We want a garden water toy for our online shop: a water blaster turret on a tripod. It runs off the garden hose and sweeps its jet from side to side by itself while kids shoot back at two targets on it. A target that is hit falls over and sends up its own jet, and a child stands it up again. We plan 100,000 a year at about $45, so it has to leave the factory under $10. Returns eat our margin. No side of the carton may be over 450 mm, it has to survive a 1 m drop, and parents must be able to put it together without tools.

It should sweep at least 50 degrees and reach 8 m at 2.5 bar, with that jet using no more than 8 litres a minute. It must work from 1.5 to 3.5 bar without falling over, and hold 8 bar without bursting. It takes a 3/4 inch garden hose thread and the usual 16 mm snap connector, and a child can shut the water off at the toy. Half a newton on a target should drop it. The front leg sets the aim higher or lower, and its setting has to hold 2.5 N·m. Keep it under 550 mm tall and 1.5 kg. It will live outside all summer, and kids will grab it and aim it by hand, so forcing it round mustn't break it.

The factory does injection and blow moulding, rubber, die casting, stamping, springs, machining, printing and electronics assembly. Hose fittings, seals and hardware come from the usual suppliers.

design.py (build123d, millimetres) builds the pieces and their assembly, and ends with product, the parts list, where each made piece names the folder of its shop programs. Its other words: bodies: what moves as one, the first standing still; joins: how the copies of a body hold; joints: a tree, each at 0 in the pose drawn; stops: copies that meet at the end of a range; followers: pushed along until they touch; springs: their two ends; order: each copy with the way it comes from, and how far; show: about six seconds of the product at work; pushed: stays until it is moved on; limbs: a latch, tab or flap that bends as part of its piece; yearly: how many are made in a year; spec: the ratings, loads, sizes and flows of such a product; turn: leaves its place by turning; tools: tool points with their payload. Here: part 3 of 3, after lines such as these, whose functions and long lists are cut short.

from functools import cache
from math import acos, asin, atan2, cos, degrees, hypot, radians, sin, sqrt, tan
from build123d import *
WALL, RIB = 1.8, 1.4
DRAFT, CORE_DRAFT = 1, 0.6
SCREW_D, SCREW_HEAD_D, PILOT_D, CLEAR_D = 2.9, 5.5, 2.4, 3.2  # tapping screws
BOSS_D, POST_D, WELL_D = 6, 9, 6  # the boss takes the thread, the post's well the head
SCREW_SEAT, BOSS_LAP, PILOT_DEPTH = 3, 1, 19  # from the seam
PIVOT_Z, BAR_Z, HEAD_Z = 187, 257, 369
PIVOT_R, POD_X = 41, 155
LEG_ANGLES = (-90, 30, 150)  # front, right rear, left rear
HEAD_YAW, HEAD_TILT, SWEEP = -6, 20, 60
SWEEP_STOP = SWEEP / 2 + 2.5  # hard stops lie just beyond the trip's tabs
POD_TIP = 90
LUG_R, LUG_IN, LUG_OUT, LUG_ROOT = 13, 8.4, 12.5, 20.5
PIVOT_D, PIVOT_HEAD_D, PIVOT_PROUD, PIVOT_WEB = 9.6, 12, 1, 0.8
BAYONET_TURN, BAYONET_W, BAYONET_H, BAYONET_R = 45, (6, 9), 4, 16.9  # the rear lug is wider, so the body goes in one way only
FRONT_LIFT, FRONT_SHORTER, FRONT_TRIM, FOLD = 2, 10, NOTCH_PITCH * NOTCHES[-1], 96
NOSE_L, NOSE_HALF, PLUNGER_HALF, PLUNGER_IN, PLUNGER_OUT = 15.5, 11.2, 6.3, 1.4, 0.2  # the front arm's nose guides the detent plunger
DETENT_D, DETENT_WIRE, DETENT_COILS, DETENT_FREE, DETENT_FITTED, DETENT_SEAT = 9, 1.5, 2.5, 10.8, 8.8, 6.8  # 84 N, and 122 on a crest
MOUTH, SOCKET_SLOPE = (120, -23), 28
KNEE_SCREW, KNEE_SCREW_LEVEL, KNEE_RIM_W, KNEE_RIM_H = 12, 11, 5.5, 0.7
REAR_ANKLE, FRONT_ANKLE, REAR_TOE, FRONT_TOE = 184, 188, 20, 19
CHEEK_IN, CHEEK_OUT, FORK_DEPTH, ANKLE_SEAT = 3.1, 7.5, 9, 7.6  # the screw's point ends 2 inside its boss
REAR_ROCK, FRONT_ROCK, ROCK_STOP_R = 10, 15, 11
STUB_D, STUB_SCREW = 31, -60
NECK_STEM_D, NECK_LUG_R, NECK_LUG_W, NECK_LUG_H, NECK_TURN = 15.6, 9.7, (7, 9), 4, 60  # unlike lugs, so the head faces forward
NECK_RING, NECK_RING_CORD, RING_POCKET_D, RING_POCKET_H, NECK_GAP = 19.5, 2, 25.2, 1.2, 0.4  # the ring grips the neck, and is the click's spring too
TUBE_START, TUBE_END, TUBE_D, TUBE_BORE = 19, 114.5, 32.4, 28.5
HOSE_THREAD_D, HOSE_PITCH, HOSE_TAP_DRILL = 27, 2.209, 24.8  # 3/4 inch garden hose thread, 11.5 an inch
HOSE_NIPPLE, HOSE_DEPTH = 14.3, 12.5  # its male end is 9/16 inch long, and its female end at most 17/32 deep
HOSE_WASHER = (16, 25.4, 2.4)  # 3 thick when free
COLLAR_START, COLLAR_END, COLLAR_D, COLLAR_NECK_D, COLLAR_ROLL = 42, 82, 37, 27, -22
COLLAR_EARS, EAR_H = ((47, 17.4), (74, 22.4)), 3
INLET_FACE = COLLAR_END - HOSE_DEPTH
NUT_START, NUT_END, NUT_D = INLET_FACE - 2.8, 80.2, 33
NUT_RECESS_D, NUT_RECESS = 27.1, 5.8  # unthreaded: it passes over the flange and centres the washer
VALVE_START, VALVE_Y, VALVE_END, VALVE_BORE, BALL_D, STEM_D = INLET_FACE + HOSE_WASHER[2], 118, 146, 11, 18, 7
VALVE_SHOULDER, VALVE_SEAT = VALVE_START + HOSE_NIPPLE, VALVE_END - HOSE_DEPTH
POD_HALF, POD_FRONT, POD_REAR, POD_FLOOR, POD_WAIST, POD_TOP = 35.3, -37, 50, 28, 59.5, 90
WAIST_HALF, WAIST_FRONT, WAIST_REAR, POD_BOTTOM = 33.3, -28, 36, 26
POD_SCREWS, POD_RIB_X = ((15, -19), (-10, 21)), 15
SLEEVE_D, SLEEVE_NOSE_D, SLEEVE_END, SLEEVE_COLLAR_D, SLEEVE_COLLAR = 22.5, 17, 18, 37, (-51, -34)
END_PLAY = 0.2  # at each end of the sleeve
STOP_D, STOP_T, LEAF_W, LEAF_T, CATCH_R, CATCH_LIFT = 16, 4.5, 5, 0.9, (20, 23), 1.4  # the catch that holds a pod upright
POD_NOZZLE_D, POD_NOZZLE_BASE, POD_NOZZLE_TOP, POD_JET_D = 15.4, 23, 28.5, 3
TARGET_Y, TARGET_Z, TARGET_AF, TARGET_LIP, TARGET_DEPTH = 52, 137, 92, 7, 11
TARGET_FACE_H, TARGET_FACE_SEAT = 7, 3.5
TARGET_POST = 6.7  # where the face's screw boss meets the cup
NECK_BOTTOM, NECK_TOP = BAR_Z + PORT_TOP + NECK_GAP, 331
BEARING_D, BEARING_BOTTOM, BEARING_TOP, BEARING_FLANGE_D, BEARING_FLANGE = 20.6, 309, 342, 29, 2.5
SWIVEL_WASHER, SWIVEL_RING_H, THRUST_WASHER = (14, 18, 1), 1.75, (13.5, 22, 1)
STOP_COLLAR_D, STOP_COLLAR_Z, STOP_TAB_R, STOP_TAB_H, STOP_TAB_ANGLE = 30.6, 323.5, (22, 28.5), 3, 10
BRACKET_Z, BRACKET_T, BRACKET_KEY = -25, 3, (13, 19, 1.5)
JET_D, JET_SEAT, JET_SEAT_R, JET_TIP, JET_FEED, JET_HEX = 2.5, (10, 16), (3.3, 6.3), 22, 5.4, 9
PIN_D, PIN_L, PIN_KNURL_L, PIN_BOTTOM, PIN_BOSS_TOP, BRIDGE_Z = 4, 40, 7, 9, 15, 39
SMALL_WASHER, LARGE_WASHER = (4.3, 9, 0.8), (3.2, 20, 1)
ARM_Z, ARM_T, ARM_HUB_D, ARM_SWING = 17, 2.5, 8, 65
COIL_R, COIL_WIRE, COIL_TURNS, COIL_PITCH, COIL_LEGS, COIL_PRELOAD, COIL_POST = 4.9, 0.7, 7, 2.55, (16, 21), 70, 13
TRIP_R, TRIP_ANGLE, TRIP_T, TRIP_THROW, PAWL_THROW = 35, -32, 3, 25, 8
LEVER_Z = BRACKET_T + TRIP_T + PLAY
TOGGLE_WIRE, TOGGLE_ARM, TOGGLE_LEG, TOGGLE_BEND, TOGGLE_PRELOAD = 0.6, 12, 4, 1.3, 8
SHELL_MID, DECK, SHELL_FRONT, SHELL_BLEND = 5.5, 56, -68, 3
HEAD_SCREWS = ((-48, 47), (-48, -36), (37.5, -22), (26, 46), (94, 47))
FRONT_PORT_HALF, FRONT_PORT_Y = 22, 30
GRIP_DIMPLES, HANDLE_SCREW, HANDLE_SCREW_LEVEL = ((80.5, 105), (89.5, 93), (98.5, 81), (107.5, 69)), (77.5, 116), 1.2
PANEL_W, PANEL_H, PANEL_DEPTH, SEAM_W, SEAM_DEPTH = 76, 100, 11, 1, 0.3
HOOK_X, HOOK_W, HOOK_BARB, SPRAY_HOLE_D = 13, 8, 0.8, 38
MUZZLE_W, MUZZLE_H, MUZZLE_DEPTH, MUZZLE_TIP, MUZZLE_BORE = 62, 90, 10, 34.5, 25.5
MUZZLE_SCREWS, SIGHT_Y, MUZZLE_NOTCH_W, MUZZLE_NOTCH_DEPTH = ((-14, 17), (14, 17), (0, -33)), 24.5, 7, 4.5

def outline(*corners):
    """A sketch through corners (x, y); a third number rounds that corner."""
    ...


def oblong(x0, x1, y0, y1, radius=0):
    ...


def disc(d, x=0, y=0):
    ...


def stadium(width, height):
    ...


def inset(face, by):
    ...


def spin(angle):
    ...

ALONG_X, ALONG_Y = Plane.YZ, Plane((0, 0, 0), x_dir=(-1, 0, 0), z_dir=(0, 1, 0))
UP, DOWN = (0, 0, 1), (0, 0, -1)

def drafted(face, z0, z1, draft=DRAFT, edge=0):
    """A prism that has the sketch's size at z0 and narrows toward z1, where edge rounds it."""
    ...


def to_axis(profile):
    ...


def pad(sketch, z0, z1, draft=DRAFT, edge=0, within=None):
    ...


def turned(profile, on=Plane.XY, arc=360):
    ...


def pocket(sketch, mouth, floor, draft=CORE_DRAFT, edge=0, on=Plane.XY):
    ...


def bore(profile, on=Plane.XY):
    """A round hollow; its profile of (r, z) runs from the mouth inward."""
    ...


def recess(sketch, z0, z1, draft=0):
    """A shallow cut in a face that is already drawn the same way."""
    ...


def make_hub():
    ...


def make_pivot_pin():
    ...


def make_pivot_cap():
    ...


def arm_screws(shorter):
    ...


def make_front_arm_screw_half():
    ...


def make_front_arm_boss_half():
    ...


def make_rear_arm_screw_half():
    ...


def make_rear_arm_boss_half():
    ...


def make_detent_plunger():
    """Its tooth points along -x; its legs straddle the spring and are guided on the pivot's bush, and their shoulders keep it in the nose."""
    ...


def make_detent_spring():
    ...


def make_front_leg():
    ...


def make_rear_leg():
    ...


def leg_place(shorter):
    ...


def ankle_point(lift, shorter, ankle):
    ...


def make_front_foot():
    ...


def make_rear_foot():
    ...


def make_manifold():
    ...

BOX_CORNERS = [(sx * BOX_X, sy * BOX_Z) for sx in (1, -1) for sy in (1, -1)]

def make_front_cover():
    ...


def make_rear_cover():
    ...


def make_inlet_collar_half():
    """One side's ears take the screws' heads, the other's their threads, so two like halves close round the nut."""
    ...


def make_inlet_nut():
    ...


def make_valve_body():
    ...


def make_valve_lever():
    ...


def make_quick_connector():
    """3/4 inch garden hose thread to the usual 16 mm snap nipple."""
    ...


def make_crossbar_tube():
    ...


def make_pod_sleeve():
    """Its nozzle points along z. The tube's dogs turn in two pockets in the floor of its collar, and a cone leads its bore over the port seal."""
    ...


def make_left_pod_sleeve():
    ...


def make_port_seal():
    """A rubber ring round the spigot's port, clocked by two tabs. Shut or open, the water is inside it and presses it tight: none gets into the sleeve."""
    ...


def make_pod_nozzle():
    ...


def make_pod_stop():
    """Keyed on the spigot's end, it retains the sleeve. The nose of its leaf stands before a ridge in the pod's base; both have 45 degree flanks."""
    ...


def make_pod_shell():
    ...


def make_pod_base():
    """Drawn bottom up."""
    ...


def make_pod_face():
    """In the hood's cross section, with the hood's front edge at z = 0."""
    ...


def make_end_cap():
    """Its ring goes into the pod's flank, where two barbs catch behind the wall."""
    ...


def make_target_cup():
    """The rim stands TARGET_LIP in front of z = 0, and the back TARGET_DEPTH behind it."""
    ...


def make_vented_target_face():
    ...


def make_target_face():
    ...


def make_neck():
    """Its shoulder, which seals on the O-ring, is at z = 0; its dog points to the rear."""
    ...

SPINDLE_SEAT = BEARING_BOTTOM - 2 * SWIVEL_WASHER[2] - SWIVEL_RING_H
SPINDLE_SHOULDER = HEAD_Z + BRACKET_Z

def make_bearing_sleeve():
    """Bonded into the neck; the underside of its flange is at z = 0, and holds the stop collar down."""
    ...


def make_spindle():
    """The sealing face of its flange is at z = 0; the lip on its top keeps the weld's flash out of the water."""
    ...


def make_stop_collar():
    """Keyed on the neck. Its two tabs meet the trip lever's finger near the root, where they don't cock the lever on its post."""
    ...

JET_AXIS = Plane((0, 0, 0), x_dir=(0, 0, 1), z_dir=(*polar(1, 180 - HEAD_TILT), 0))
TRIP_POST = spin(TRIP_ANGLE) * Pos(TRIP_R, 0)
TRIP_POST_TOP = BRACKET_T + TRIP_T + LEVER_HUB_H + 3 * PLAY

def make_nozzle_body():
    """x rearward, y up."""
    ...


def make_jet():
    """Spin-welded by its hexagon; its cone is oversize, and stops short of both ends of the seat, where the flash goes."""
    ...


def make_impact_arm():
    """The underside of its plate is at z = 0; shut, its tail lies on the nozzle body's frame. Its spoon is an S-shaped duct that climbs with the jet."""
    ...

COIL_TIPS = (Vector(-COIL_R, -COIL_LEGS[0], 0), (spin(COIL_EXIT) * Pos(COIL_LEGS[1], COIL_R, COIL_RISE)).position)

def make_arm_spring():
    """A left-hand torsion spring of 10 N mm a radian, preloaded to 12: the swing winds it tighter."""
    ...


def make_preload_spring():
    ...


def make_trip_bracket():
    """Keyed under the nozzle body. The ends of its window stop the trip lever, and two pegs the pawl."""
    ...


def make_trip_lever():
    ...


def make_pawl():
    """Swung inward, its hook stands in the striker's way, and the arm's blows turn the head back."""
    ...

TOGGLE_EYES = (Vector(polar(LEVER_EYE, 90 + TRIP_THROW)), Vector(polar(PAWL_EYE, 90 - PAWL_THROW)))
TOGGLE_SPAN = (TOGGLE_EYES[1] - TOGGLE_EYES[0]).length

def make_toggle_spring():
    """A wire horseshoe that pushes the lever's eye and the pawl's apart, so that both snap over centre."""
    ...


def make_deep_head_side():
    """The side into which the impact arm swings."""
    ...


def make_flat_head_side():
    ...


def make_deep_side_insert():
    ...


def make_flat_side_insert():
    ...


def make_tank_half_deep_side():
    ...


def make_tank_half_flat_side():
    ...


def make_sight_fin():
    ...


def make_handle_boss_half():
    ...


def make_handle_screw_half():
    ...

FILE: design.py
def make_front_panel():
    """Its back edge is at z = 0; four hooks snap behind the front wall of the sides."""
    rim, catch = stadium(PANEL_W, PANEL_H), -WALL - 0.55
    face = FRONT_PORT_Y - 0.25
    hook = outline((face - 1.8, PANEL_DEPTH - 1), (face - 1.5, catch - 4), (face - 0.4, catch - 4), (face + HOOK_BARB, catch - 0.6), (face + 1, PANEL_DEPTH - 1))
    with BuildPart() as panel:
        pad(rim, 0, PANEL_DEPTH, 6, 5)
        seam = drafted(oblong(-SEAM_W / 2, SEAM_W / 2, -PANEL_H, PANEL_H), 0, PANEL_DEPTH + 1, 0)
        add((seam - drafted(inset(rim, SEAM_DEPTH), 0, PANEL_DEPTH - SEAM_DEPTH, 6, 5 - SEAM_DEPTH)).solids(), mode=Mode.SUBTRACT)
        pocket(inset(rim, WALL), 0, PANEL_DEPTH - WALL, 6, 5 - WALL)
        for turn in (90, 270):
            for y in (HOOK_X, -HOOK_X):
                pad(spin(turn) * oblong(0, PANEL_W, y - HOOK_W / 2, y + HOOK_W / 2), PANEL_DEPTH, catch - 5, CORE_DRAFT,
                    within=spin(turn) * (Plane.XZ * drafted(hook, -PANEL_H, PANEL_H, 0)))
                pocket(spin(turn) * oblong(face - 0.14, face + 3, y - HOOK_W / 2 - 0.7, y + HOOK_W / 2 + 0.7), PANEL_DEPTH, catch)
        tongues = [oblong(sx * (FRONT_PORT_HALF - RIB), sx * (FRONT_PORT_HALF - 0.15), sy * 9, sy * 24) for sx in (1, -1) for sy in (1, -1)]
        pad(tongues, catch, PANEL_DEPTH - 1, -CORE_DRAFT)  # they locate it in the opening
        pocket([disc(SPRAY_HOLE_D, 0, -SHELL_MID), *[disc(CLEAR_D, *p) for p in MUZZLE_SCREWS]], PANEL_DEPTH - WALL - 0.1, PANEL_DEPTH + 1, 0)
        recess([disc(2.2, sx * (PANEL_W / 2 - 4.2), sy * 17) for sx in (1, -1) for sy in (1, -1)], PANEL_DEPTH, PANEL_DEPTH - 1.4)
    return panel.part


def make_muzzle():
    rim, barrel, z = stadium(MUZZLE_W, MUZZLE_H), Plane((0, -SHELL_MID, 0)), MUZZLE_DEPTH
    ends = (MUZZLE_H - MUZZLE_W) / 2
    notch = oblong(MUZZLE_W / 2 - MUZZLE_NOTCH_DEPTH, MUZZLE_W, -MUZZLE_NOTCH_W / 2, MUZZLE_NOTCH_W / 2, 2.5)
    notches = [Pos(0, sy * y) * spin(sy * a if sx > 0 else 180 - sy * a) * notch for sx in (1, -1) for sy in (1, -1) for y, a in ((10, 0), (ends, 30))]
    with BuildPart() as muzzle:
        pad(rim, 0, z, 14, 2.5)
        recess(notches, z + 1, 2.5, CORE_DRAFT)
        pad(stadium(MUZZLE_W - 12, MUZZLE_H - 13) - stadium(MUZZLE_W - 15, MUZZLE_H - 16), z - 0.5, z + 1.2, 0)
        turned(to_axis([(22, z - 1), (21.8, z + 4, 1), (20.2, z + 4), (20, z + 7, 1), (17.3, z + 7), (17, MUZZLE_TIP, 2.5)]), barrel)
        lugs = disc(39.4) - [disc(32), *[spin(a) * oblong(-30, 30, -4, 4) for a in (45, 135)]]
        pad([barrel * lug for lug in lugs.faces()], z + 6, z + 14, 2)
        turned(to_axis([(8.5, z - 1), (8.2, z + 4, 1), (5.7, z + 4), (5.4, z + 11, 1.5)]), Plane((0, SIGHT_Y, 0)))
        frame = oblong(-2.4, 2.4, -3.4, 3.4, 1) - oblong(-1.3, 1.3, -2.3, 2.3)
        pad([Pos(s * x, y) * spin(s * 35) * frame for s in (1, -1) for x, y in ((14, 27), (16, 18.5))], z - 0.5, z + 1, 0)
        pocket(inset(rim, 4) - [inset(notch, -1.5) for notch in notches], 0, z - WALL, DRAFT)
        bore([(20, z - 3), (19.9, z + 2.2), (18.2, z + 2.2), (18.1, z + 5.2), (15.4, z + 5.2), (15.1, MUZZLE_TIP - 2.6), (MUZZLE_BORE / 2, MUZZLE_TIP - 2),
              (MUZZLE_BORE / 2, MUZZLE_TIP + 1)], barrel)
        bore([(4, z - 3), (3.7, z + 9.2)], Plane((0, SIGHT_Y, 0)))
        pad([disc(BOSS_D, *p) for p in MUZZLE_SCREWS], 0, z - 1, -CORE_DRAFT)
        pocket([disc(PILOT_D, *p) for p in MUZZLE_SCREWS], 0, z - 1.5)
    return muzzle.part


# ======== Standard parts

def tapping_screw(length):
    r, head = SCREW_D / 2, SCREW_HEAD_D / 2
    with BuildPart() as screw:
        turned(to_axis([(0.3, -length), (r, 2.3 - length), (r, 0), (head, 0), (head, 1.4), (1.8, 2.4)]))
        recess(oblong(-1.4, 1.4, -0.35, 0.35) + oblong(-0.35, 0.35, -1.4, 1.4), 2.4, 1.1)
    return screw.part


def washer(bore_d, outer_d, thickness):
    with BuildPart() as part:
        with BuildSketch():
            Circle(outer_d / 2)
            Circle(bore_d / 2, mode=Mode.SUBTRACT)
        extrude(amount=thickness)
    return part.part


def o_ring(bore_d, cord):
    with BuildPart() as part:
        Torus((bore_d + cord) / 2, cord / 2)
    return part.part


def make_arm_pin():
    with BuildPart() as pin:
        Cylinder(PIN_D / 2, PIN_L, align=(Align.CENTER, Align.CENTER, Align.MIN))
        chamfer(pin.edges().filter_by(GeomType.CIRCLE), 0.3)
        with Locations((0, 0, PIN_L - PIN_KNURL_L - 0.3)):
            Cylinder(PIN_D / 2 + 0.045, PIN_KNURL_L, align=(Align.CENTER, Align.CENTER, Align.MIN))
    return pin.part


# ======== Where each copy stands

def along(place, way=(0, 0, 1)):
    return [round(v, 5) for v in (place * Pos(*way)).position - place.position]


def point(place, at=(0, 0, 0)):
    return [round(v, 3) for v in (place * Pos(*at)).position]


FLIP = Rot(180, 0, 0)
HUB = Pos(0, 0, PIVOT_Z)
ARM_KINDS = [(FRONT_LIFT, FRONT_SHORTER, FRONT_ANKLE), (0, 0, REAR_ANKLE), (0, 0, REAR_ANKLE)]
PIVOTS = [HUB * spin(angle) * Pos(PIVOT_R, 0) * Rot(90, 0, 0) for angle in LEG_ANGLES]
ARMS = [pivot * spin(lift) for pivot, (lift, _, _) in zip(PIVOTS, ARM_KINDS)]
LEGS = [arm * leg_place(shorter) for arm, (_, shorter, _) in zip(ARMS, ARM_KINDS)]
FEET = [pivot * Pos(ankle_point(*kind)) for pivot, kind in zip(PIVOTS, ARM_KINDS)]
DETENT = ARMS[0] * Pos(-DETENT_SEAT, 0) * Rot(0, -90, 0)

BAR = Pos(0, 0, BAR_Z)
COVERS = [BAR * spin(angle) * Plane.XZ.location for angle in (0, 180)]
INLET = BAR * spin(90) * Rot(COLLAR_ROLL, 0, 0)
COLLARS = [INLET, INLET * FLIP]
INLET_AXIS = INLET * ALONG_X.location
VALVE = BAR * Pos(0, VALVE_Y)
CONNECTOR = INLET_AXIS * Pos(0, 0, VALVE_SEAT + HOSE_WASHER[2])
OUTWARD = [BAR * spin(angle) * ALONG_X.location for angle in (0, 180)]  # right, left
PODS = [BAR * Pos(s * POD_X, 0) for s in (1, -1)]
SLEEVES = [pod * Plane((0, 0, 0), x_dir=(s, 0, 0), z_dir=(0, -1, 0)).location for pod, s in zip(PODS, (1, -1))]
BASES = [pod * Rot(0, 180, 0) for pod in PODS]
TARGETS = [pod * Pos(0, TARGET_Y, TARGET_Z) for pod in PODS]
TARGET_FACES = [target * Pos(0, TARGET_FACE_SEAT) * Plane.XZ.location for target in TARGETS]
POD_STOPS = [side * Pos(0, 0, POD_X + SLEEVE_END + END_PLAY) for side in OUTWARD]

CORE = Pos(0, 0, HEAD_Z) * spin(HEAD_YAW)
NOZZLE_BODY = CORE * ALONG_X.location
SHELL = CORE * Rot(-HEAD_TILT, 0, 0) * ALONG_X.location
PANEL = CORE * Rot(-HEAD_TILT, 0, 0) * Pos(0, SHELL_FRONT, SHELL_MID) * Plane.XZ.location
ARM_SPRING = CORE * Pos(0, 0, ARM_Z + ARM_T + COIL_WIRE / 2 + 0.05)
POST = CORE * Pos(0, 0, BRACKET_Z) * TRIP_POST
TOGGLE_ANGLE = Vector(0, 1).get_signed_angle(TOGGLE_EYES[1] - TOGGLE_EYES[0], Vector(0, 0, 1))
TOGGLE = POST * Pos(TOGGLE_EYES[0]) * Pos(0, 0, LEVER_Z + TRIP_T + TOGGLE_BEND + 0.3) * spin(TOGGLE_ANGLE)

SCREW, LONG_SCREW = 9.5, 16
SCREWS = {
    **{f"arm {k}": [arm * Pos(*p, level + SCREW_SEAT) for p, level in zip(arm_screws(kind[1]), (0, KNEE_SCREW_LEVEL))]
       for k, (arm, kind) in enumerate(zip(ARMS, ARM_KINDS))},
    **{f"pivot {k}": [pivot * Pos(0, 0, PIVOT_WEB)] for k, pivot in enumerate(PIVOTS)},
    "stub": [COVERS[1] * Pos(0, STUB_SCREW, SCREW_SEAT)],
    **{f"stop {k}": [place * Pos(0, 0, STOP_T)] for k, place in enumerate(POD_STOPS)},
    **{f"pod {k}": [base * Pos(-x, y, SCREW_SEAT) for x, y in POD_SCREWS] for k, base in enumerate(BASES)},
    **{f"target {k}": [face * Pos(0, 0, TARGET_FACE_SEAT - TARGET_POST - WALL) * FLIP] for k, face in enumerate(TARGET_FACES)},
    "trip": [POST * Pos(0, 0, TRIP_POST_TOP + LARGE_WASHER[2])],
    "shell": [SHELL * Pos(*p, SCREW_SEAT) for p in HEAD_SCREWS],
    "muzzle": [PANEL * Pos(*p, PANEL_DEPTH - WALL) * FLIP for p in MUZZLE_SCREWS],
    **{f"collar {k}": [collar * Pos(*p, EAR_H) for p in COLLAR_EARS] for k, collar in enumerate(COLLARS)},
    "handle": [SHELL * Pos(*HANDLE_SCREW, -HANDLE_SCREW_LEVEL - SCREW_SEAT) * FLIP],
}

LONG_SCREWS = {
    **{f"ankle {k}": [place * Pos(0, 0, ANKLE_SEAT)] for k, place in enumerate(FEET)},
    "covers": [COVERS[1] * Pos(*p, SCREW_SEAT) for p in BOX_CORNERS],
}


def every(groups):
    return [place for places in groups.values() for place in places]


def screws(*wanted):
    """The copies' names of these groups of screws."""
    return [f"{name}-{n}" for name, groups in (("Screw", SCREWS), ("Long screw", LONG_SCREWS))
            for n, group in enumerate((key for key, places in groups.items() for _ in places), 1) if group in wanted]


def put(copies, way=None, travel=0):
    step = {"put": [copies] if isinstance(copies, str) else copies}
    return {**step, "from": list(way), "travel": travel} if way else step


def drive_in(group, travel=30):
    return put(screws(group), along({**SCREWS, **LONG_SCREWS}[group][0]), travel)


if __name__ == "__main__":
    pivot_pin, pivot_cap = make_pivot_pin(), make_pivot_cap()
    rear_screw_half, rear_boss_half, rear_leg, rear_foot = make_rear_arm_screw_half(), make_rear_arm_boss_half(), make_rear_leg(), make_rear_foot()
    collar_half, tube, pod_stop, port_seal = make_inlet_collar_half(), make_crossbar_tube(), make_pod_stop(), make_port_seal()
    pod_nozzle, pod_shell, pod_base, pod_face, end_cap = make_pod_nozzle(), make_pod_shell(), make_pod_base(), make_pod_face(), make_end_cap()
    target_cup = make_target_cup()
    screw, long_screw = tapping_screw(SCREW), tapping_screw(LONG_SCREW)
    assembly = Compound(children=[
        HUB * make_hub(),  # Hub-1
        *[pivot * Rot(0, -90, 0) * pivot_pin for pivot in PIVOTS],  # Pivot pin
        *[pivot * Pos(0, 0, -LUG_OUT) * pivot_cap for pivot in PIVOTS],  # Pivot cap
        ARMS[0] * make_front_arm_screw_half(),  # Front arm screw half-1
        ARMS[0] * make_front_arm_boss_half(),  # Front arm boss half-1
        ARMS[0] * make_detent_plunger(),  # Detent plunger-1
        DETENT * make_detent_spring(),  # Detent spring-1
        LEGS[0] * make_front_leg(),  # Front leg-1
        FEET[0] * make_front_foot(),  # Front foot-1
        *[arm * rear_screw_half for arm in ARMS[1:]],  # Rear arm screw half
        *[arm * rear_boss_half for arm in ARMS[1:]],  # Rear arm boss half
        *[place * rear_leg for place in LEGS[1:]],  # Rear leg
        *[place * rear_foot for place in FEET[1:]],  # Rear foot
        BAR * make_manifold(),  # Manifold-1
        COVERS[0] * make_front_cover(),  # Front cover-1
        COVERS[1] * make_rear_cover(),  # Rear cover-1
        *[collar * collar_half for collar in COLLARS],  # Inlet collar half
        INLET_AXIS * Pos(0, 0, NUT_START) * make_inlet_nut(),  # Inlet nut-1
        INLET_AXIS * Pos(0, 0, INLET_FACE) * washer(*HOSE_WASHER),  # Filter washer-1
        INLET_AXIS * Pos(0, 0, VALVE_SEAT) * washer(*HOSE_WASHER),  # Hose washer-1
        VALVE * make_valve_body(),  # Valve body-1
        VALVE * make_valve_lever(),  # Valve lever-1
        CONNECTOR * make_quick_connector(),  # Quick connector-1
        CONNECTOR * Pos(0, 0, 31.5) * o_ring(12, 2.5),  # Connector O-ring-1
        *[side * Pos(0, 0, TUBE_START) * tube for side in OUTWARD],  # Crossbar tube
        *[place * pod_stop for place in POD_STOPS],  # Pod stop
        SLEEVES[0] * make_pod_sleeve(),  # Pod sleeve-1
        SLEEVES[1] * FLIP * make_left_pod_sleeve(),  # Left pod sleeve-1
        *[pod * spin(90) * port_seal for pod in PODS],  # Port seal
        *[sleeve * pod_nozzle for sleeve in SLEEVES],  # Pod nozzle
        *[pod * pod_shell for pod in PODS],  # Pod shell
        *[base * pod_base for base in BASES],  # Pod base
        *[pod * Pos(0, POD_FRONT) * Plane.XZ.location * pod_face for pod in PODS],  # Pod face
        *[side * Pos(0, 0, POD_X + WAIST_HALF + 0.25) * spin(90) * end_cap for side in OUTWARD],  # End cap
        *[target * ALONG_Y.location * target_cup for target in TARGETS],  # Target cup
        TARGET_FACES[0] * make_target_face(),  # Target face-1
        TARGET_FACES[1] * make_vented_target_face(),  # Vented target face-1
        Pos(0, 0, NECK_BOTTOM) * make_neck(),  # Neck-1
        Pos(0, 0, NECK_BOTTOM - (RING_POCKET_H + NECK_GAP) / 2) * o_ring(NECK_RING, NECK_RING_CORD),  # Neck O-ring-1
        Pos(0, 0, STOP_COLLAR_Z) * make_stop_collar(),  # Stop collar-1
        Pos(0, 0, NECK_TOP) * make_bearing_sleeve(),  # Bearing sleeve-1
        Pos(0, 0, BEARING_BOTTOM - SWIVEL_WASHER[2]) * washer(*SWIVEL_WASHER),  # Steel washer-1
        Pos(0, 0, BEARING_BOTTOM - 2 * SWIVEL_WASHER[2]) * washer(*SWIVEL_WASHER),  # Seal washer-1
        Pos(0, 0, SPINDLE_SEAT + SWIVEL_RING_H / 2) * o_ring(14, 2),  # Swivel O-ring-1
        Pos(0, 0, SPINDLE_SEAT) * make_spindle(),  # Spindle-1
        Pos(0, 0, NECK_TOP + BEARING_FLANGE) * make_preload_spring(),  # Preload spring-1
        Pos(0, 0, SPINDLE_SHOULDER - THRUST_WASHER[2]) * washer(*THRUST_WASHER),  # Thrust washer-1
        NOZZLE_BODY * make_nozzle_body(),  # Nozzle body-1
        NOZZLE_BODY * JET_AXIS.location * make_jet(),  # Jet-1
        CORE * Pos(0, 0, PIN_BOSS_TOP) * washer(*SMALL_WASHER),  # Arm washer-1
        CORE * Pos(0, 0, ARM_Z) * make_impact_arm(),  # Impact arm-1
        ARM_SPRING * make_arm_spring(),  # Arm spring-1
        CORE * Pos(0, 0, PIN_BOTTOM) * make_arm_pin(),  # Arm pin-1
        CORE * Pos(0, 0, BRACKET_Z) * make_trip_bracket(),  # Trip bracket-1
        POST * Pos(0, 0, BRACKET_T) * spin(-PAWL_THROW) * make_pawl(),  # Pawl-1
        POST * Pos(0, 0, LEVER_Z) * spin(TRIP_THROW) * make_trip_lever(),  # Trip lever-1
        POST * Pos(0, 0, TRIP_POST_TOP) * washer(*LARGE_WASHER),  # Trip washer-1
        TOGGLE * make_toggle_spring(),  # Toggle spring-1
        SHELL * make_flat_head_side(),  # Flat head side-1
        SHELL * make_deep_head_side(),  # Deep head side-1
        SHELL * make_flat_side_insert(),  # Flat side insert-1
        SHELL * make_deep_side_insert(),  # Deep side insert-1
        SHELL * make_tank_half_flat_side(),  # Tank half flat side-1
        SHELL * make_tank_half_deep_side(),  # Tank half deep side-1
        SHELL * make_sight_fin(),  # Sight fin-1
        SHELL * make_handle_screw_half(),  # Handle screw half-1
        SHELL * make_handle_boss_half(),  # Handle boss half-1
        PANEL * make_front_panel(),  # Front panel-1
        PANEL * Pos(0, 0, PANEL_DEPTH) * make_muzzle(),  # Muzzle-1
        *[place * screw for place in every(SCREWS)],  # Screw
        *[place * long_screw for place in every(LONG_SCREWS)],  # Long screw
    ])


# ======== Product

WHITE, BLUE, ORANGE, LIME, BLACK = "#f2f3f4 plastic", "#0f7fd8 plastic", "#f0701e plastic", "#cfe04e plastic", "#1b1b1d plastic"
ACETAL, NATURAL = "acetal (POM)", "#e9e7df plastic"
BELOW, RIGHT, LEFT, FRONT, REAR = DOWN, (1, 0, 0), (-1, 0, 0), (0, -1, 0), (0, 1, 0)
ARM_NAMES = [("front", "Front", 1), ("right rear", "Rear", 1), ("left rear", "Rear", 2)]
POD_NAMES = [("right", 1, "Target face-1"), ("left", 2, "Vented target face-1")]
SLEEVE_NAMES = {1: "Pod sleeve-1", 2: "Left pod sleeve-1"}


def thread(male, d, pitch, start, end):
    return {"male": male, "d": d, "pitch": pitch, "from": list(start), "to": list(end)}


def made(name, finish, material="ASA", **more):
    return {name: {"folder": name.lower().replace(" ", "_"), "material": material, "finish": finish, **more}}


def bought(name, sold_as, material, finish, **more):
    return {name: {"bought": sold_as, "material": material, "finish": finish, **more}}


def hinge(name, on, place, span, **more):
    return {"name": name, "type": "hinge", "on": on, "moves": name, "at": point(place), "axis": along(place), "range": list(span), **more}


def tripod_steps(k):
    label, kind, n = ARM_NAMES[k]
    across, back = along(PIVOTS[k]), along(PIVOTS[k], BELOW)
    detent = [put("Detent plunger-1", across, 20), put("Detent spring-1", across, 20)] if kind == "Front" else []
    return [
        {"group": f"{label} arm", "steps": [put(f"{kind} arm boss half-{n}"), *detent, put(f"{kind} arm screw half-{n}", across, 30), drive_in(f"arm {k}")]},
        put(f"@{label} arm", along(ARMS[k], RIGHT), 45), put(f"Pivot pin-{k + 1}", across, 30), put(f"Pivot cap-{k + 1}", back, 20), drive_in(f"pivot {k}"),
        {"group": f"{label} leg", "steps": [put(f"{kind} leg-{n}"), put(f"{kind} foot-{n}", along(LEGS[k], RIGHT), 50), drive_in(f"ankle {k}")]},
        put(f"@{label} leg", along(ARMS[k] * spin(-SOCKET_SLOPE), RIGHT), 45)]


def pod_steps(k):
    n, out = k + 1, along(OUTWARD[k])
    return [put(f"Port seal-{n}", UP, 10), put(SLEEVE_NAMES[n], out, 90), put(f"Pod stop-{n}", out, 20), drive_in(f"stop {k}"),
            put(f"Pod nozzle-{n}", FRONT, 20), put(f"Pod shell-{n}", UP, 40), put(f"End cap-{n}", out, 15), put(f"Pod base-{n}", BELOW, 40),
            drive_in(f"pod {k}", 45), put(f"Pod face-{n}", FRONT, 20)]


def target_steps(label, n, face):
    return [{"group": f"{label} target", "steps": [put(f"Target cup-{n}"), put(face, FRONT, 25), drive_in(f"target {n - 1}")]}, put(f"@{label} target", UP, 50)]


ACROSS, BACK_ACROSS = along(SHELL), along(SHELL, BELOW)
HEAD_STEPS = [
    put("Bearing sleeve-1"), put("Steel washer-1", BELOW, 10), put("Seal washer-1", BELOW, 10), put("Swivel O-ring-1", BELOW, 10), put("Spindle-1", BELOW, 70),
    put("Preload spring-1", UP, 35), put("Thrust washer-1", UP, 20),
    {"group": "trip", "steps": [put("Trip bracket-1"), put("Pawl-1", UP, 15), put("Trip lever-1", UP, 50), put("Toggle spring-1", UP, 15),
                                put("Trip washer-1", UP, 30), drive_in("trip")]},
    put("@trip", UP, 50),
    {"group": "sprung arm", "steps": [put("Impact arm-1"), put("Arm spring-1", UP, 25)]},
    {"group": "nozzle", "steps": [put("Nozzle body-1"), put("Jet-1", along(NOZZLE_BODY * JET_AXIS.location), 20), put("Arm washer-1", along(CORE, FRONT), 15),
                                  put("@sprung arm", along(CORE, FRONT), 70), put("Arm pin-1", UP, 50)]},
    put("@nozzle", UP, 50),
    {"group": "neck", "steps": [put("Neck-1"), put("Stop collar-1", UP, 15)]}, put("@neck", BELOW, 50), put("Neck O-ring-1", BELOW, 35),
    {"group": "flat side", "steps": [put("Flat head side-1"), put("Flat side insert-1", ACROSS, 60)]}, put("@flat side", BACK_ACROSS, 70),
    put("Tank half flat side-1", ACROSS, 40), put("Sight fin-1", ACROSS, 20),
    {"group": "handle", "steps": [put("Handle boss half-1"), put("Handle screw half-1", BACK_ACROSS, 20), drive_in("handle")]}, put("@handle", ACROSS, 25),
    put("Tank half deep side-1", ACROSS, 30),
    {"group": "deep side", "steps": [put("Deep head side-1"), put("Deep side insert-1", BACK_ACROSS, 85)]}, put("@deep side", ACROSS, 80), drive_in("shell", 70),
    {"group": "front", "steps": [put("Front panel-1"), put("Muzzle-1", along(PANEL), 20), drive_in("muzzle")]}, put("@front", along(PANEL), 25)]
BODY_STEPS = [
    put("Manifold-1"), put("Crossbar tube-1", RIGHT, 30), put("Crossbar tube-2", LEFT, 30), put("Front cover-1", FRONT, 30), put("Rear cover-1", REAR, 80),
    drive_in("covers", 45), drive_in("stub"), put("Inlet nut-1", REAR, 20),
    put("Inlet collar half-1", along(COLLARS[0]), 30), put("Inlet collar half-2", along(COLLARS[1]), 30),
    drive_in("collar 0"), drive_in("collar 1"), put("Filter washer-1", REAR, 30), *pod_steps(0), *pod_steps(1)]
SWEEP_RANGE = (-SWEEP_STOP - HEAD_YAW, SWEEP_STOP - HEAD_YAW)
VALVE_NAME = "garden hose shut-off ball valve, 3/4 GHT, quarter turn, 8 bar"

# Supply: hose water at 1.5 to 3.5 bar; nothing is electric. At 2.5 bar the 2.5 mm jet leaves at 21 m/s and 20 degrees, which carries over 9 m in air.
# It throws the arm out by 35 degrees (22 to 47 over the pressure range), and the spoon sends that water out of the muzzle, aslant. Each of 13 blows a second
# steps the core by 1.5 degrees against 44 N mm of drag, twice the arm spring's peak, and the shell follows: 3 s a pass. With the pawl in, the arm strikes it
# on the outward swing and drives the head back.
# The jet's recoil tips with 0.26 N m a bar; the wet weight rights with 1.7 N m, and with 1.3 in the front leg's steepest notch.
# A pod with its target leans back with 26 N mm, against about 40 of its catch and 20 of its greased seal and spigot: a shot of 0.3 N on the target
# trips it, and its weight carries it over. The front leg's detent holds 3.2 N m against the 0.8 of standing; past its last notch the heel lands on the hub.
product = {
    "name": "Hose-fed water blaster turret on a tripod",
    "yearly": 100000,
    "pieces": {
        **made("Hub", WHITE), **made("Pivot pin", BLACK, ACETAL), **made("Pivot cap", WHITE),
        **made("Front arm screw half", WHITE), **made("Front arm boss half", WHITE), **made("Rear arm screw half", WHITE), **made("Rear arm boss half", WHITE),
        **made("Detent plunger", NATURAL, ACETAL), **made("Detent spring", "stainless steel", "stainless spring steel 301"),
        **made("Front leg", BLUE, "PP"), **made("Rear leg", BLUE, "PP"), **made("Front foot", BLACK, "PP"), **made("Rear foot", BLACK, "PP"),
        **made("Manifold", WHITE),
        **made("Front cover", WHITE), **made("Rear cover", WHITE), **made("Inlet collar half", WHITE),
        **made("Inlet nut", LIME, ACETAL, threads=[thread(False, HOSE_THREAD_D, HOSE_PITCH, (0, 0, NUT_END - NUT_START), (0, 0, NUT_RECESS))]),
        # Journal and spigot are greased all round before the sleeve goes on: the seal presses the sleeve against their far side
        **made("Crossbar tube", BLUE, lubricant="silicone grease"), **made("Pod sleeve", BLUE), **made("Left pod sleeve", BLUE), **made("Pod nozzle", BLUE),
        **made("Port seal", "black rubber", "rubber EPDM", shore_a=50, lubricant="silicone grease"),
        **made("Pod stop", NATURAL, ACETAL), **made("Pod shell", WHITE), **made("Pod base", WHITE), **made("Pod face", BLUE), **made("End cap", BLUE, "PP"),
        **made("Target cup", BLUE, "PP"), **made("Target face", ORANGE, "PP"), **made("Vented target face", ORANGE, "PP"),
        **made("Neck", WHITE), **made("Bearing sleeve", WHITE), **made("Spindle", BLACK, ACETAL), **made("Nozzle body", BLACK, ACETAL),
        **made("Stop collar", WHITE, ACETAL), **made("Jet", BLACK, ACETAL), **made("Impact arm", BLACK, ACETAL),
        **made("Trip bracket", NATURAL, ACETAL), **made("Trip lever", WHITE, "PA6"), **made("Pawl", NATURAL, ACETAL),
        **made("Preload spring", "stainless steel", "stainless steel 304"), **made("Arm spring", "stainless steel", "stainless spring steel 301", flexible=True),
        **made("Toggle spring", "stainless steel", "stainless spring steel 301", flexible=True),
        **made("Flat head side", WHITE), **made("Deep head side", WHITE), **made("Flat side insert", BLUE), **made("Deep side insert", BLUE),
        **made("Tank half flat side", LIME, "PP"), **made("Tank half deep side", LIME, "PP"), **made("Sight fin", ORANGE),
        **made("Handle screw half", BLUE, "PP"), **made("Handle boss half", BLUE, "PP"), **made("Front panel", WHITE), **made("Muzzle", ORANGE),
        **bought("Valve body", VALVE_NAME, "ABS", BLACK, grams=26,
                 threads=[thread(True, HOSE_THREAD_D, HOSE_PITCH, (0, VALVE_SHOULDER - VALVE_Y, 0), (0, VALVE_START - VALVE_Y, 0)),
                          thread(False, HOSE_THREAD_D, HOSE_PITCH, (0, VALVE_END - VALVE_Y, 0), (0, VALVE_SEAT - VALVE_Y, 0))]),
        **bought("Valve lever", VALVE_NAME, ACETAL, BLACK, grams=5),
        **bought("Quick connector", "hose quick connector, 3/4 GHT male to 16 mm nipple", "ABS", BLACK, grams=11,
                 threads=[thread(True, HOSE_THREAD_D, HOSE_PITCH, (0, 0, HOSE_NIPPLE), (0, 0, 0))]),
        **bought("Hose washer", "garden hose washer 25.4 x 16 x 3, EPDM", "rubber EPDM", "black rubber"),
        **bought("Filter washer", "garden hose filter washer 25.4 x 16 x 3, EPDM, with a stainless 40 mesh screen", "rubber EPDM", "black rubber"),
        **bought("Connector O-ring", "ORING 12x2.5", "rubber EPDM", "black rubber"),
        **bought("Neck O-ring", f"ORING {NECK_RING}x{NECK_RING_CORD}", "rubber EPDM", "black rubber", lubricant="silicone grease"),
        **bought("Swivel O-ring", "ORING 14x2", "rubber EPDM", "black rubber"),
        **bought("Steel washer", "shim ring 14 x 18 x 1, stainless", "stainless steel 304", "stainless steel"),
        **bought("Seal washer", "ptfe washer 14 x 18 x 1", "PTFE", "white plastic"),
        **bought("Thrust washer", "ptfe washer 13.5 x 22 x 1", "PTFE", "white plastic"),
        **bought("Arm washer", f"ISO7089 M{PIN_D}", "stainless steel 304", "stainless steel"),
        **bought("Trip washer", "fender washer 3.2 x 20 x 1, stainless", "stainless steel 304", "stainless steel"),
        **bought("Arm pin", f"knurled dowel pin {PIN_D} x {PIN_L}, stainless, knurled at one end", "stainless steel 304", "stainless steel"),
        **bought("Screw", f"TAPPING {SCREW_D}x{SCREW}", "stainless steel 304", "stainless steel"),
        **bought("Long screw", f"TAPPING {SCREW_D}x{LONG_SCREW}", "stainless steel 304", "stainless steel"),
    },
    "bodies": {
        "frame": [],
        "sweep": ["Spindle-1", "Swivel O-ring-1", "Seal washer-1", "Thrust washer-1", "Nozzle body-1", "Jet-1", "Arm washer-1", "Arm pin-1",
                  "Arm spring-1", "Trip bracket-1", "Trip washer-1", "Flat head side-1", "Deep head side-1", "Flat side insert-1", "Deep side insert-1",
                  "Tank half flat side-1", "Tank half deep side-1", "Sight fin-1", "Handle screw half-1", "Handle boss half-1", "Front panel-1", "Muzzle-1",
                  *screws("trip", "shell", "muzzle", "handle")],
        "impact arm": ["Impact arm-1"], "trip lever": ["Trip lever-1", "Toggle spring-1"], "pawl": ["Pawl-1"], "valve": ["Valve lever-1"],
        "detent": ["Detent plunger-1", "Detent spring-1"],
        **{f"{label} pod": [SLEEVE_NAMES[n], *(f"{name}-{n}" for name in ("Pod nozzle", "Pod shell", "Pod base", "Pod face", "End cap", "Target cup")),
                            face, *screws(f"pod {n - 1}", f"target {n - 1}")] for label, n, face in POD_NAMES},
        **{f"{label} leg": [f"{kind} arm screw half-{n}", f"{kind} arm boss half-{n}", f"{kind} leg-{n}", *screws(f"arm {k}", f"ankle {k}")]
           for k, (label, kind, n) in enumerate(ARM_NAMES)},
        **{f"{label} foot": [f"{kind} foot-{n}"] for label, kind, n in ARM_NAMES},
    },
    "joins": [
        ["Front cover-1", "Hub-1", "snap"], ["Rear cover-1", "Hub-1", "snap"], ["Neck-1", "Manifold-1", "snap"],  # bayonets that click home
        ["Bearing sleeve-1", "Neck-1", "glue"],
        ["Jet-1", "Nozzle body-1", "weld"], ["Spindle-1", "Nozzle body-1", "weld"], ["Arm pin-1", "Nozzle body-1", "press"],
        ["Flat side insert-1", "Flat head side-1", "glue"], ["Deep side insert-1", "Deep head side-1", "glue"],
        ["Front panel-1", "Flat head side-1", "snap"], ["Front panel-1", "Deep head side-1", "snap"],
        *[[f"{kind} leg-{n}", f"{kind} arm {half} half-{n}", "snap"] for _, kind, n in ARM_NAMES for half in ("screw", "boss")],
        *[join for _, n, _ in POD_NAMES for join in (
            [f"Crossbar tube-{n}", "Manifold-1", "glue"], [f"Pod nozzle-{n}", SLEEVE_NAMES[n], "glue"], [f"Pod face-{n}", f"Pod shell-{n}", "glue"],
            [f"End cap-{n}", f"Pod shell-{n}", "snap"], [f"Target cup-{n}", f"Pod shell-{n}", "snap"],
            [f"Port seal-{n}", f"Crossbar tube-{n}", "press"])],
    ],
    "joints": [
        hinge("sweep", "frame", CORE, SWEEP_RANGE, holds_by=["Preload spring-1", "Thrust washer-1"]),
        hinge("impact arm", "sweep", CORE * Pos(0, 0, ARM_Z), (0, ARM_SWING)),
        hinge("trip lever", "sweep", POST * Pos(0, 0, LEVER_Z), (-2 * TRIP_THROW, 0)),
        hinge("pawl", "sweep", POST * Pos(0, 0, BRACKET_T), (0, 2 * PAWL_THROW)),
        hinge("valve", "frame", VALVE, (-90, 0), holds_by=["Valve lever-1", "Valve body-1"]),
        *[hinge(f"{label} pod", "frame", pod * Rot(0, -90, 0), (0, POD_TIP), holds_by=[f"Pod stop-{n}", f"Pod base-{n}"])
          for pod, (label, n, _) in zip(PODS, POD_NAMES)],
        # The pivot's screw pinches each fork on its arm; in use the rear arms rest on their stops
        *[hinge(f"{label} leg", "frame", pivot, (-FOLD - lift, FRONT_TRIM if lift else 0), lifted=True,
                holds_by=["Detent plunger-1" if lift else f"{kind} arm screw half-{n}", "Hub-1"])
          for pivot, (lift, _, _), (label, kind, n) in zip(PIVOTS, ARM_KINDS, ARM_NAMES)],
        {**hinge("detent", "front leg", DETENT, (-PLUNGER_IN, PLUNGER_OUT)), "type": "slide"},
        *[hinge(f"{label} foot", f"{label} leg", place, (-rock, rock), lifted=True, holds_by="load")
          for place, rock, (label, _, _) in zip(FEET, (FRONT_ROCK, REAR_ROCK, REAR_ROCK), ARM_NAMES)],
    ],
    "limbs": [{"name": f"{label} catch", "of": f"Pod stop-{n}", "box": [[-LEAF_W, -CATCH_R[1] - 1, -STOP_T], [LEAF_W, -STOP_D / 2 - 0.5, STOP_T]],
               "at": point(place, (0, -STOP_D / 2 - 0.5, LEAF_T / 2)), "axis": along(place, LEFT), "range": [0, 9]}
              for place, (label, n, _) in zip(POD_STOPS, POD_NAMES)],
    "stops": [
        *[{"joint": "sweep", "at": at, "between": [f"{side} head side-1", "Neck-1"]} for at, side in zip(SWEEP_RANGE, ("Flat", "Deep"))],
        *[{"joint": "impact arm", "at": at, "between": ["Impact arm-1", "Nozzle body-1"]} for at in (0, ARM_SWING)],
        *[{"joint": "trip lever", "at": at, "between": ["Trip lever-1", "Trip bracket-1"]} for at in (0, -2 * TRIP_THROW)],
        *[{"joint": "pawl", "at": at, "between": ["Pawl-1", "Trip bracket-1"]} for at in (0, 2 * PAWL_THROW)],
        *[{"joint": "detent", "at": at, "between": ["Detent plunger-1", "Front arm screw half-1"]} for at in (-PLUNGER_IN, PLUNGER_OUT)],
        *[{"joint": "valve", "at": at, "between": ["Valve lever-1", "Valve body-1"]} for at in (0, -90)],
        *[{"joint": f"{label} pod", "at": at, "between": [SLEEVE_NAMES[n], f"Crossbar tube-{n}"]} for label, n, _ in POD_NAMES for at in (0, POD_TIP)],
        *[{"joint": f"{label} leg", "at": at, "between": [f"{kind} arm screw half-{n}", "Hub-1"]}
          for (label, kind, n), (lift, _, _) in zip(ARM_NAMES, ARM_KINDS) for at in (-FOLD - lift, FRONT_TRIM if lift else 0)],
    ],
    "followers": [{"joint": "trip lever", "between": ["Trip lever-1", "Stop collar-1"], "pushed": True},
                  {"joint": "detent", "between": ["Detent plunger-1", "Hub-1"], "toward": 1},
                  *[{"joint": f"{label} catch", "between": [f"{label} catch", f"Pod base-{n}"], "toward": -1} for label, n, _ in POD_NAMES]],
    "springs": [
        {"copy": "Detent spring-1", "from": ["front leg", point(DETENT)], "to": ["detent", point(DETENT, (0, 0, DETENT_FITTED))]},
        {"copy": "Arm spring-1", "from": ["impact arm", point(ARM_SPRING, COIL_TIPS[0])], "to": ["sweep", point(ARM_SPRING, COIL_TIPS[1])]},
        {"copy": "Toggle spring-1", "from": ["trip lever", point(TOGGLE, (0, 0, -TOGGLE_LEG))], "to": ["pawl", point(TOGGLE, (0, TOGGLE_SPAN, -TOGGLE_LEG))]},
    ],
    "tools": [{"on": "Jet-1", "at": point(NOZZLE_BODY * JET_AXIS.location, (0, 0, JET_TIP)), "payload_kg": 0}],
    "order": [
        put("Hub-1"), *tripod_steps(0), *tripod_steps(1), *tripod_steps(2),
        {"group": "body", "steps": BODY_STEPS},
        {**put("@body", UP, 50), "turn": {"at": point(HUB), "axis": list(UP), "angle": BAYONET_TURN}},
        {"group": "head", "steps": HEAD_STEPS},
        {**put("@head", UP, 40), "turn": {"at": point(HUB), "axis": list(UP), "angle": NECK_TURN}},
        *target_steps(*POD_NAMES[0]), *target_steps(*POD_NAMES[1]),
        put(["Valve body-1", "Valve lever-1"], REAR, 30), put("Hose washer-1", REAR, 25),
        {"group": "connector", "steps": [put("Quick connector-1"), put("Connector O-ring-1", REAR, 25)]}, put("@connector", REAR, 25),
    ],
    "show": [
        {"move": {"valve": -90, "front leg": FRONT_TRIM, "front foot": -FRONT_TRIM}, "seconds": 0.5},
        {"move": {"valve": 0, "front leg": 0, "front foot": 0}, "seconds": 0.5},
        *[step for yaw in (-SWEEP / 4, -SWEEP / 2) for step in ({"move": {"impact arm": 40}, "seconds": 0.25},
                                                                {"move": {"impact arm": 0, "sweep": yaw - HEAD_YAW}, "seconds": 0.4})],
        {"move": {"pawl": 2 * PAWL_THROW}, "seconds": 0.1},
        *[step for yaw in (0, SWEEP / 2) for step in ({"move": {"impact arm": 9.5, "sweep": yaw - HEAD_YAW}, "seconds": 0.6},
                                                     {"move": {"impact arm": 0}, "seconds": 0.15})],
        {"move": {"pawl": 0}, "seconds": 0.1},
        {"move": {"sweep": 0, "left pod": POD_TIP}, "seconds": 0.9}, {"move": {"right pod": POD_TIP}, "seconds": 0.7},
        {"move": {"left pod": 0, "right pod": 0}, "seconds": 0.8},
    ],
    "spec": {
        "size": [None, None, 483], "grams": 1090,
        "loads": [*[{"in": copy, "bar": 8} for copy in ("Manifold-1", "Crossbar tube-1", "Neck-1")], {"joint": "front leg", "newton_metres": 2.5}],
        "flows": [
            {"of": "water", "bar": 3.5, "in": point(CONNECTOR, (0, 0, 44)), "out": point(NOZZLE_BODY * JET_AXIS.location, (0, 0, JET_TIP - 1)),
             "open": {"valve": 0}, "shut": {"valve": -90}, "bore": JET_D - 0.2},
            *[{"of": "water", "bar": 3.5, "in": point(CONNECTOR, (0, 0, 44)), "out": point(sleeve, (0, 0, POD_NOZZLE_TOP - 1)),
               "open": {f"{label} pod": POD_TIP}, "shut": {f"{label} pod": 0}, "bore": POD_JET_D - 0.2} for sleeve, (label, _, _) in zip(SLEEVES, POD_NAMES)],
        ],
    },
}
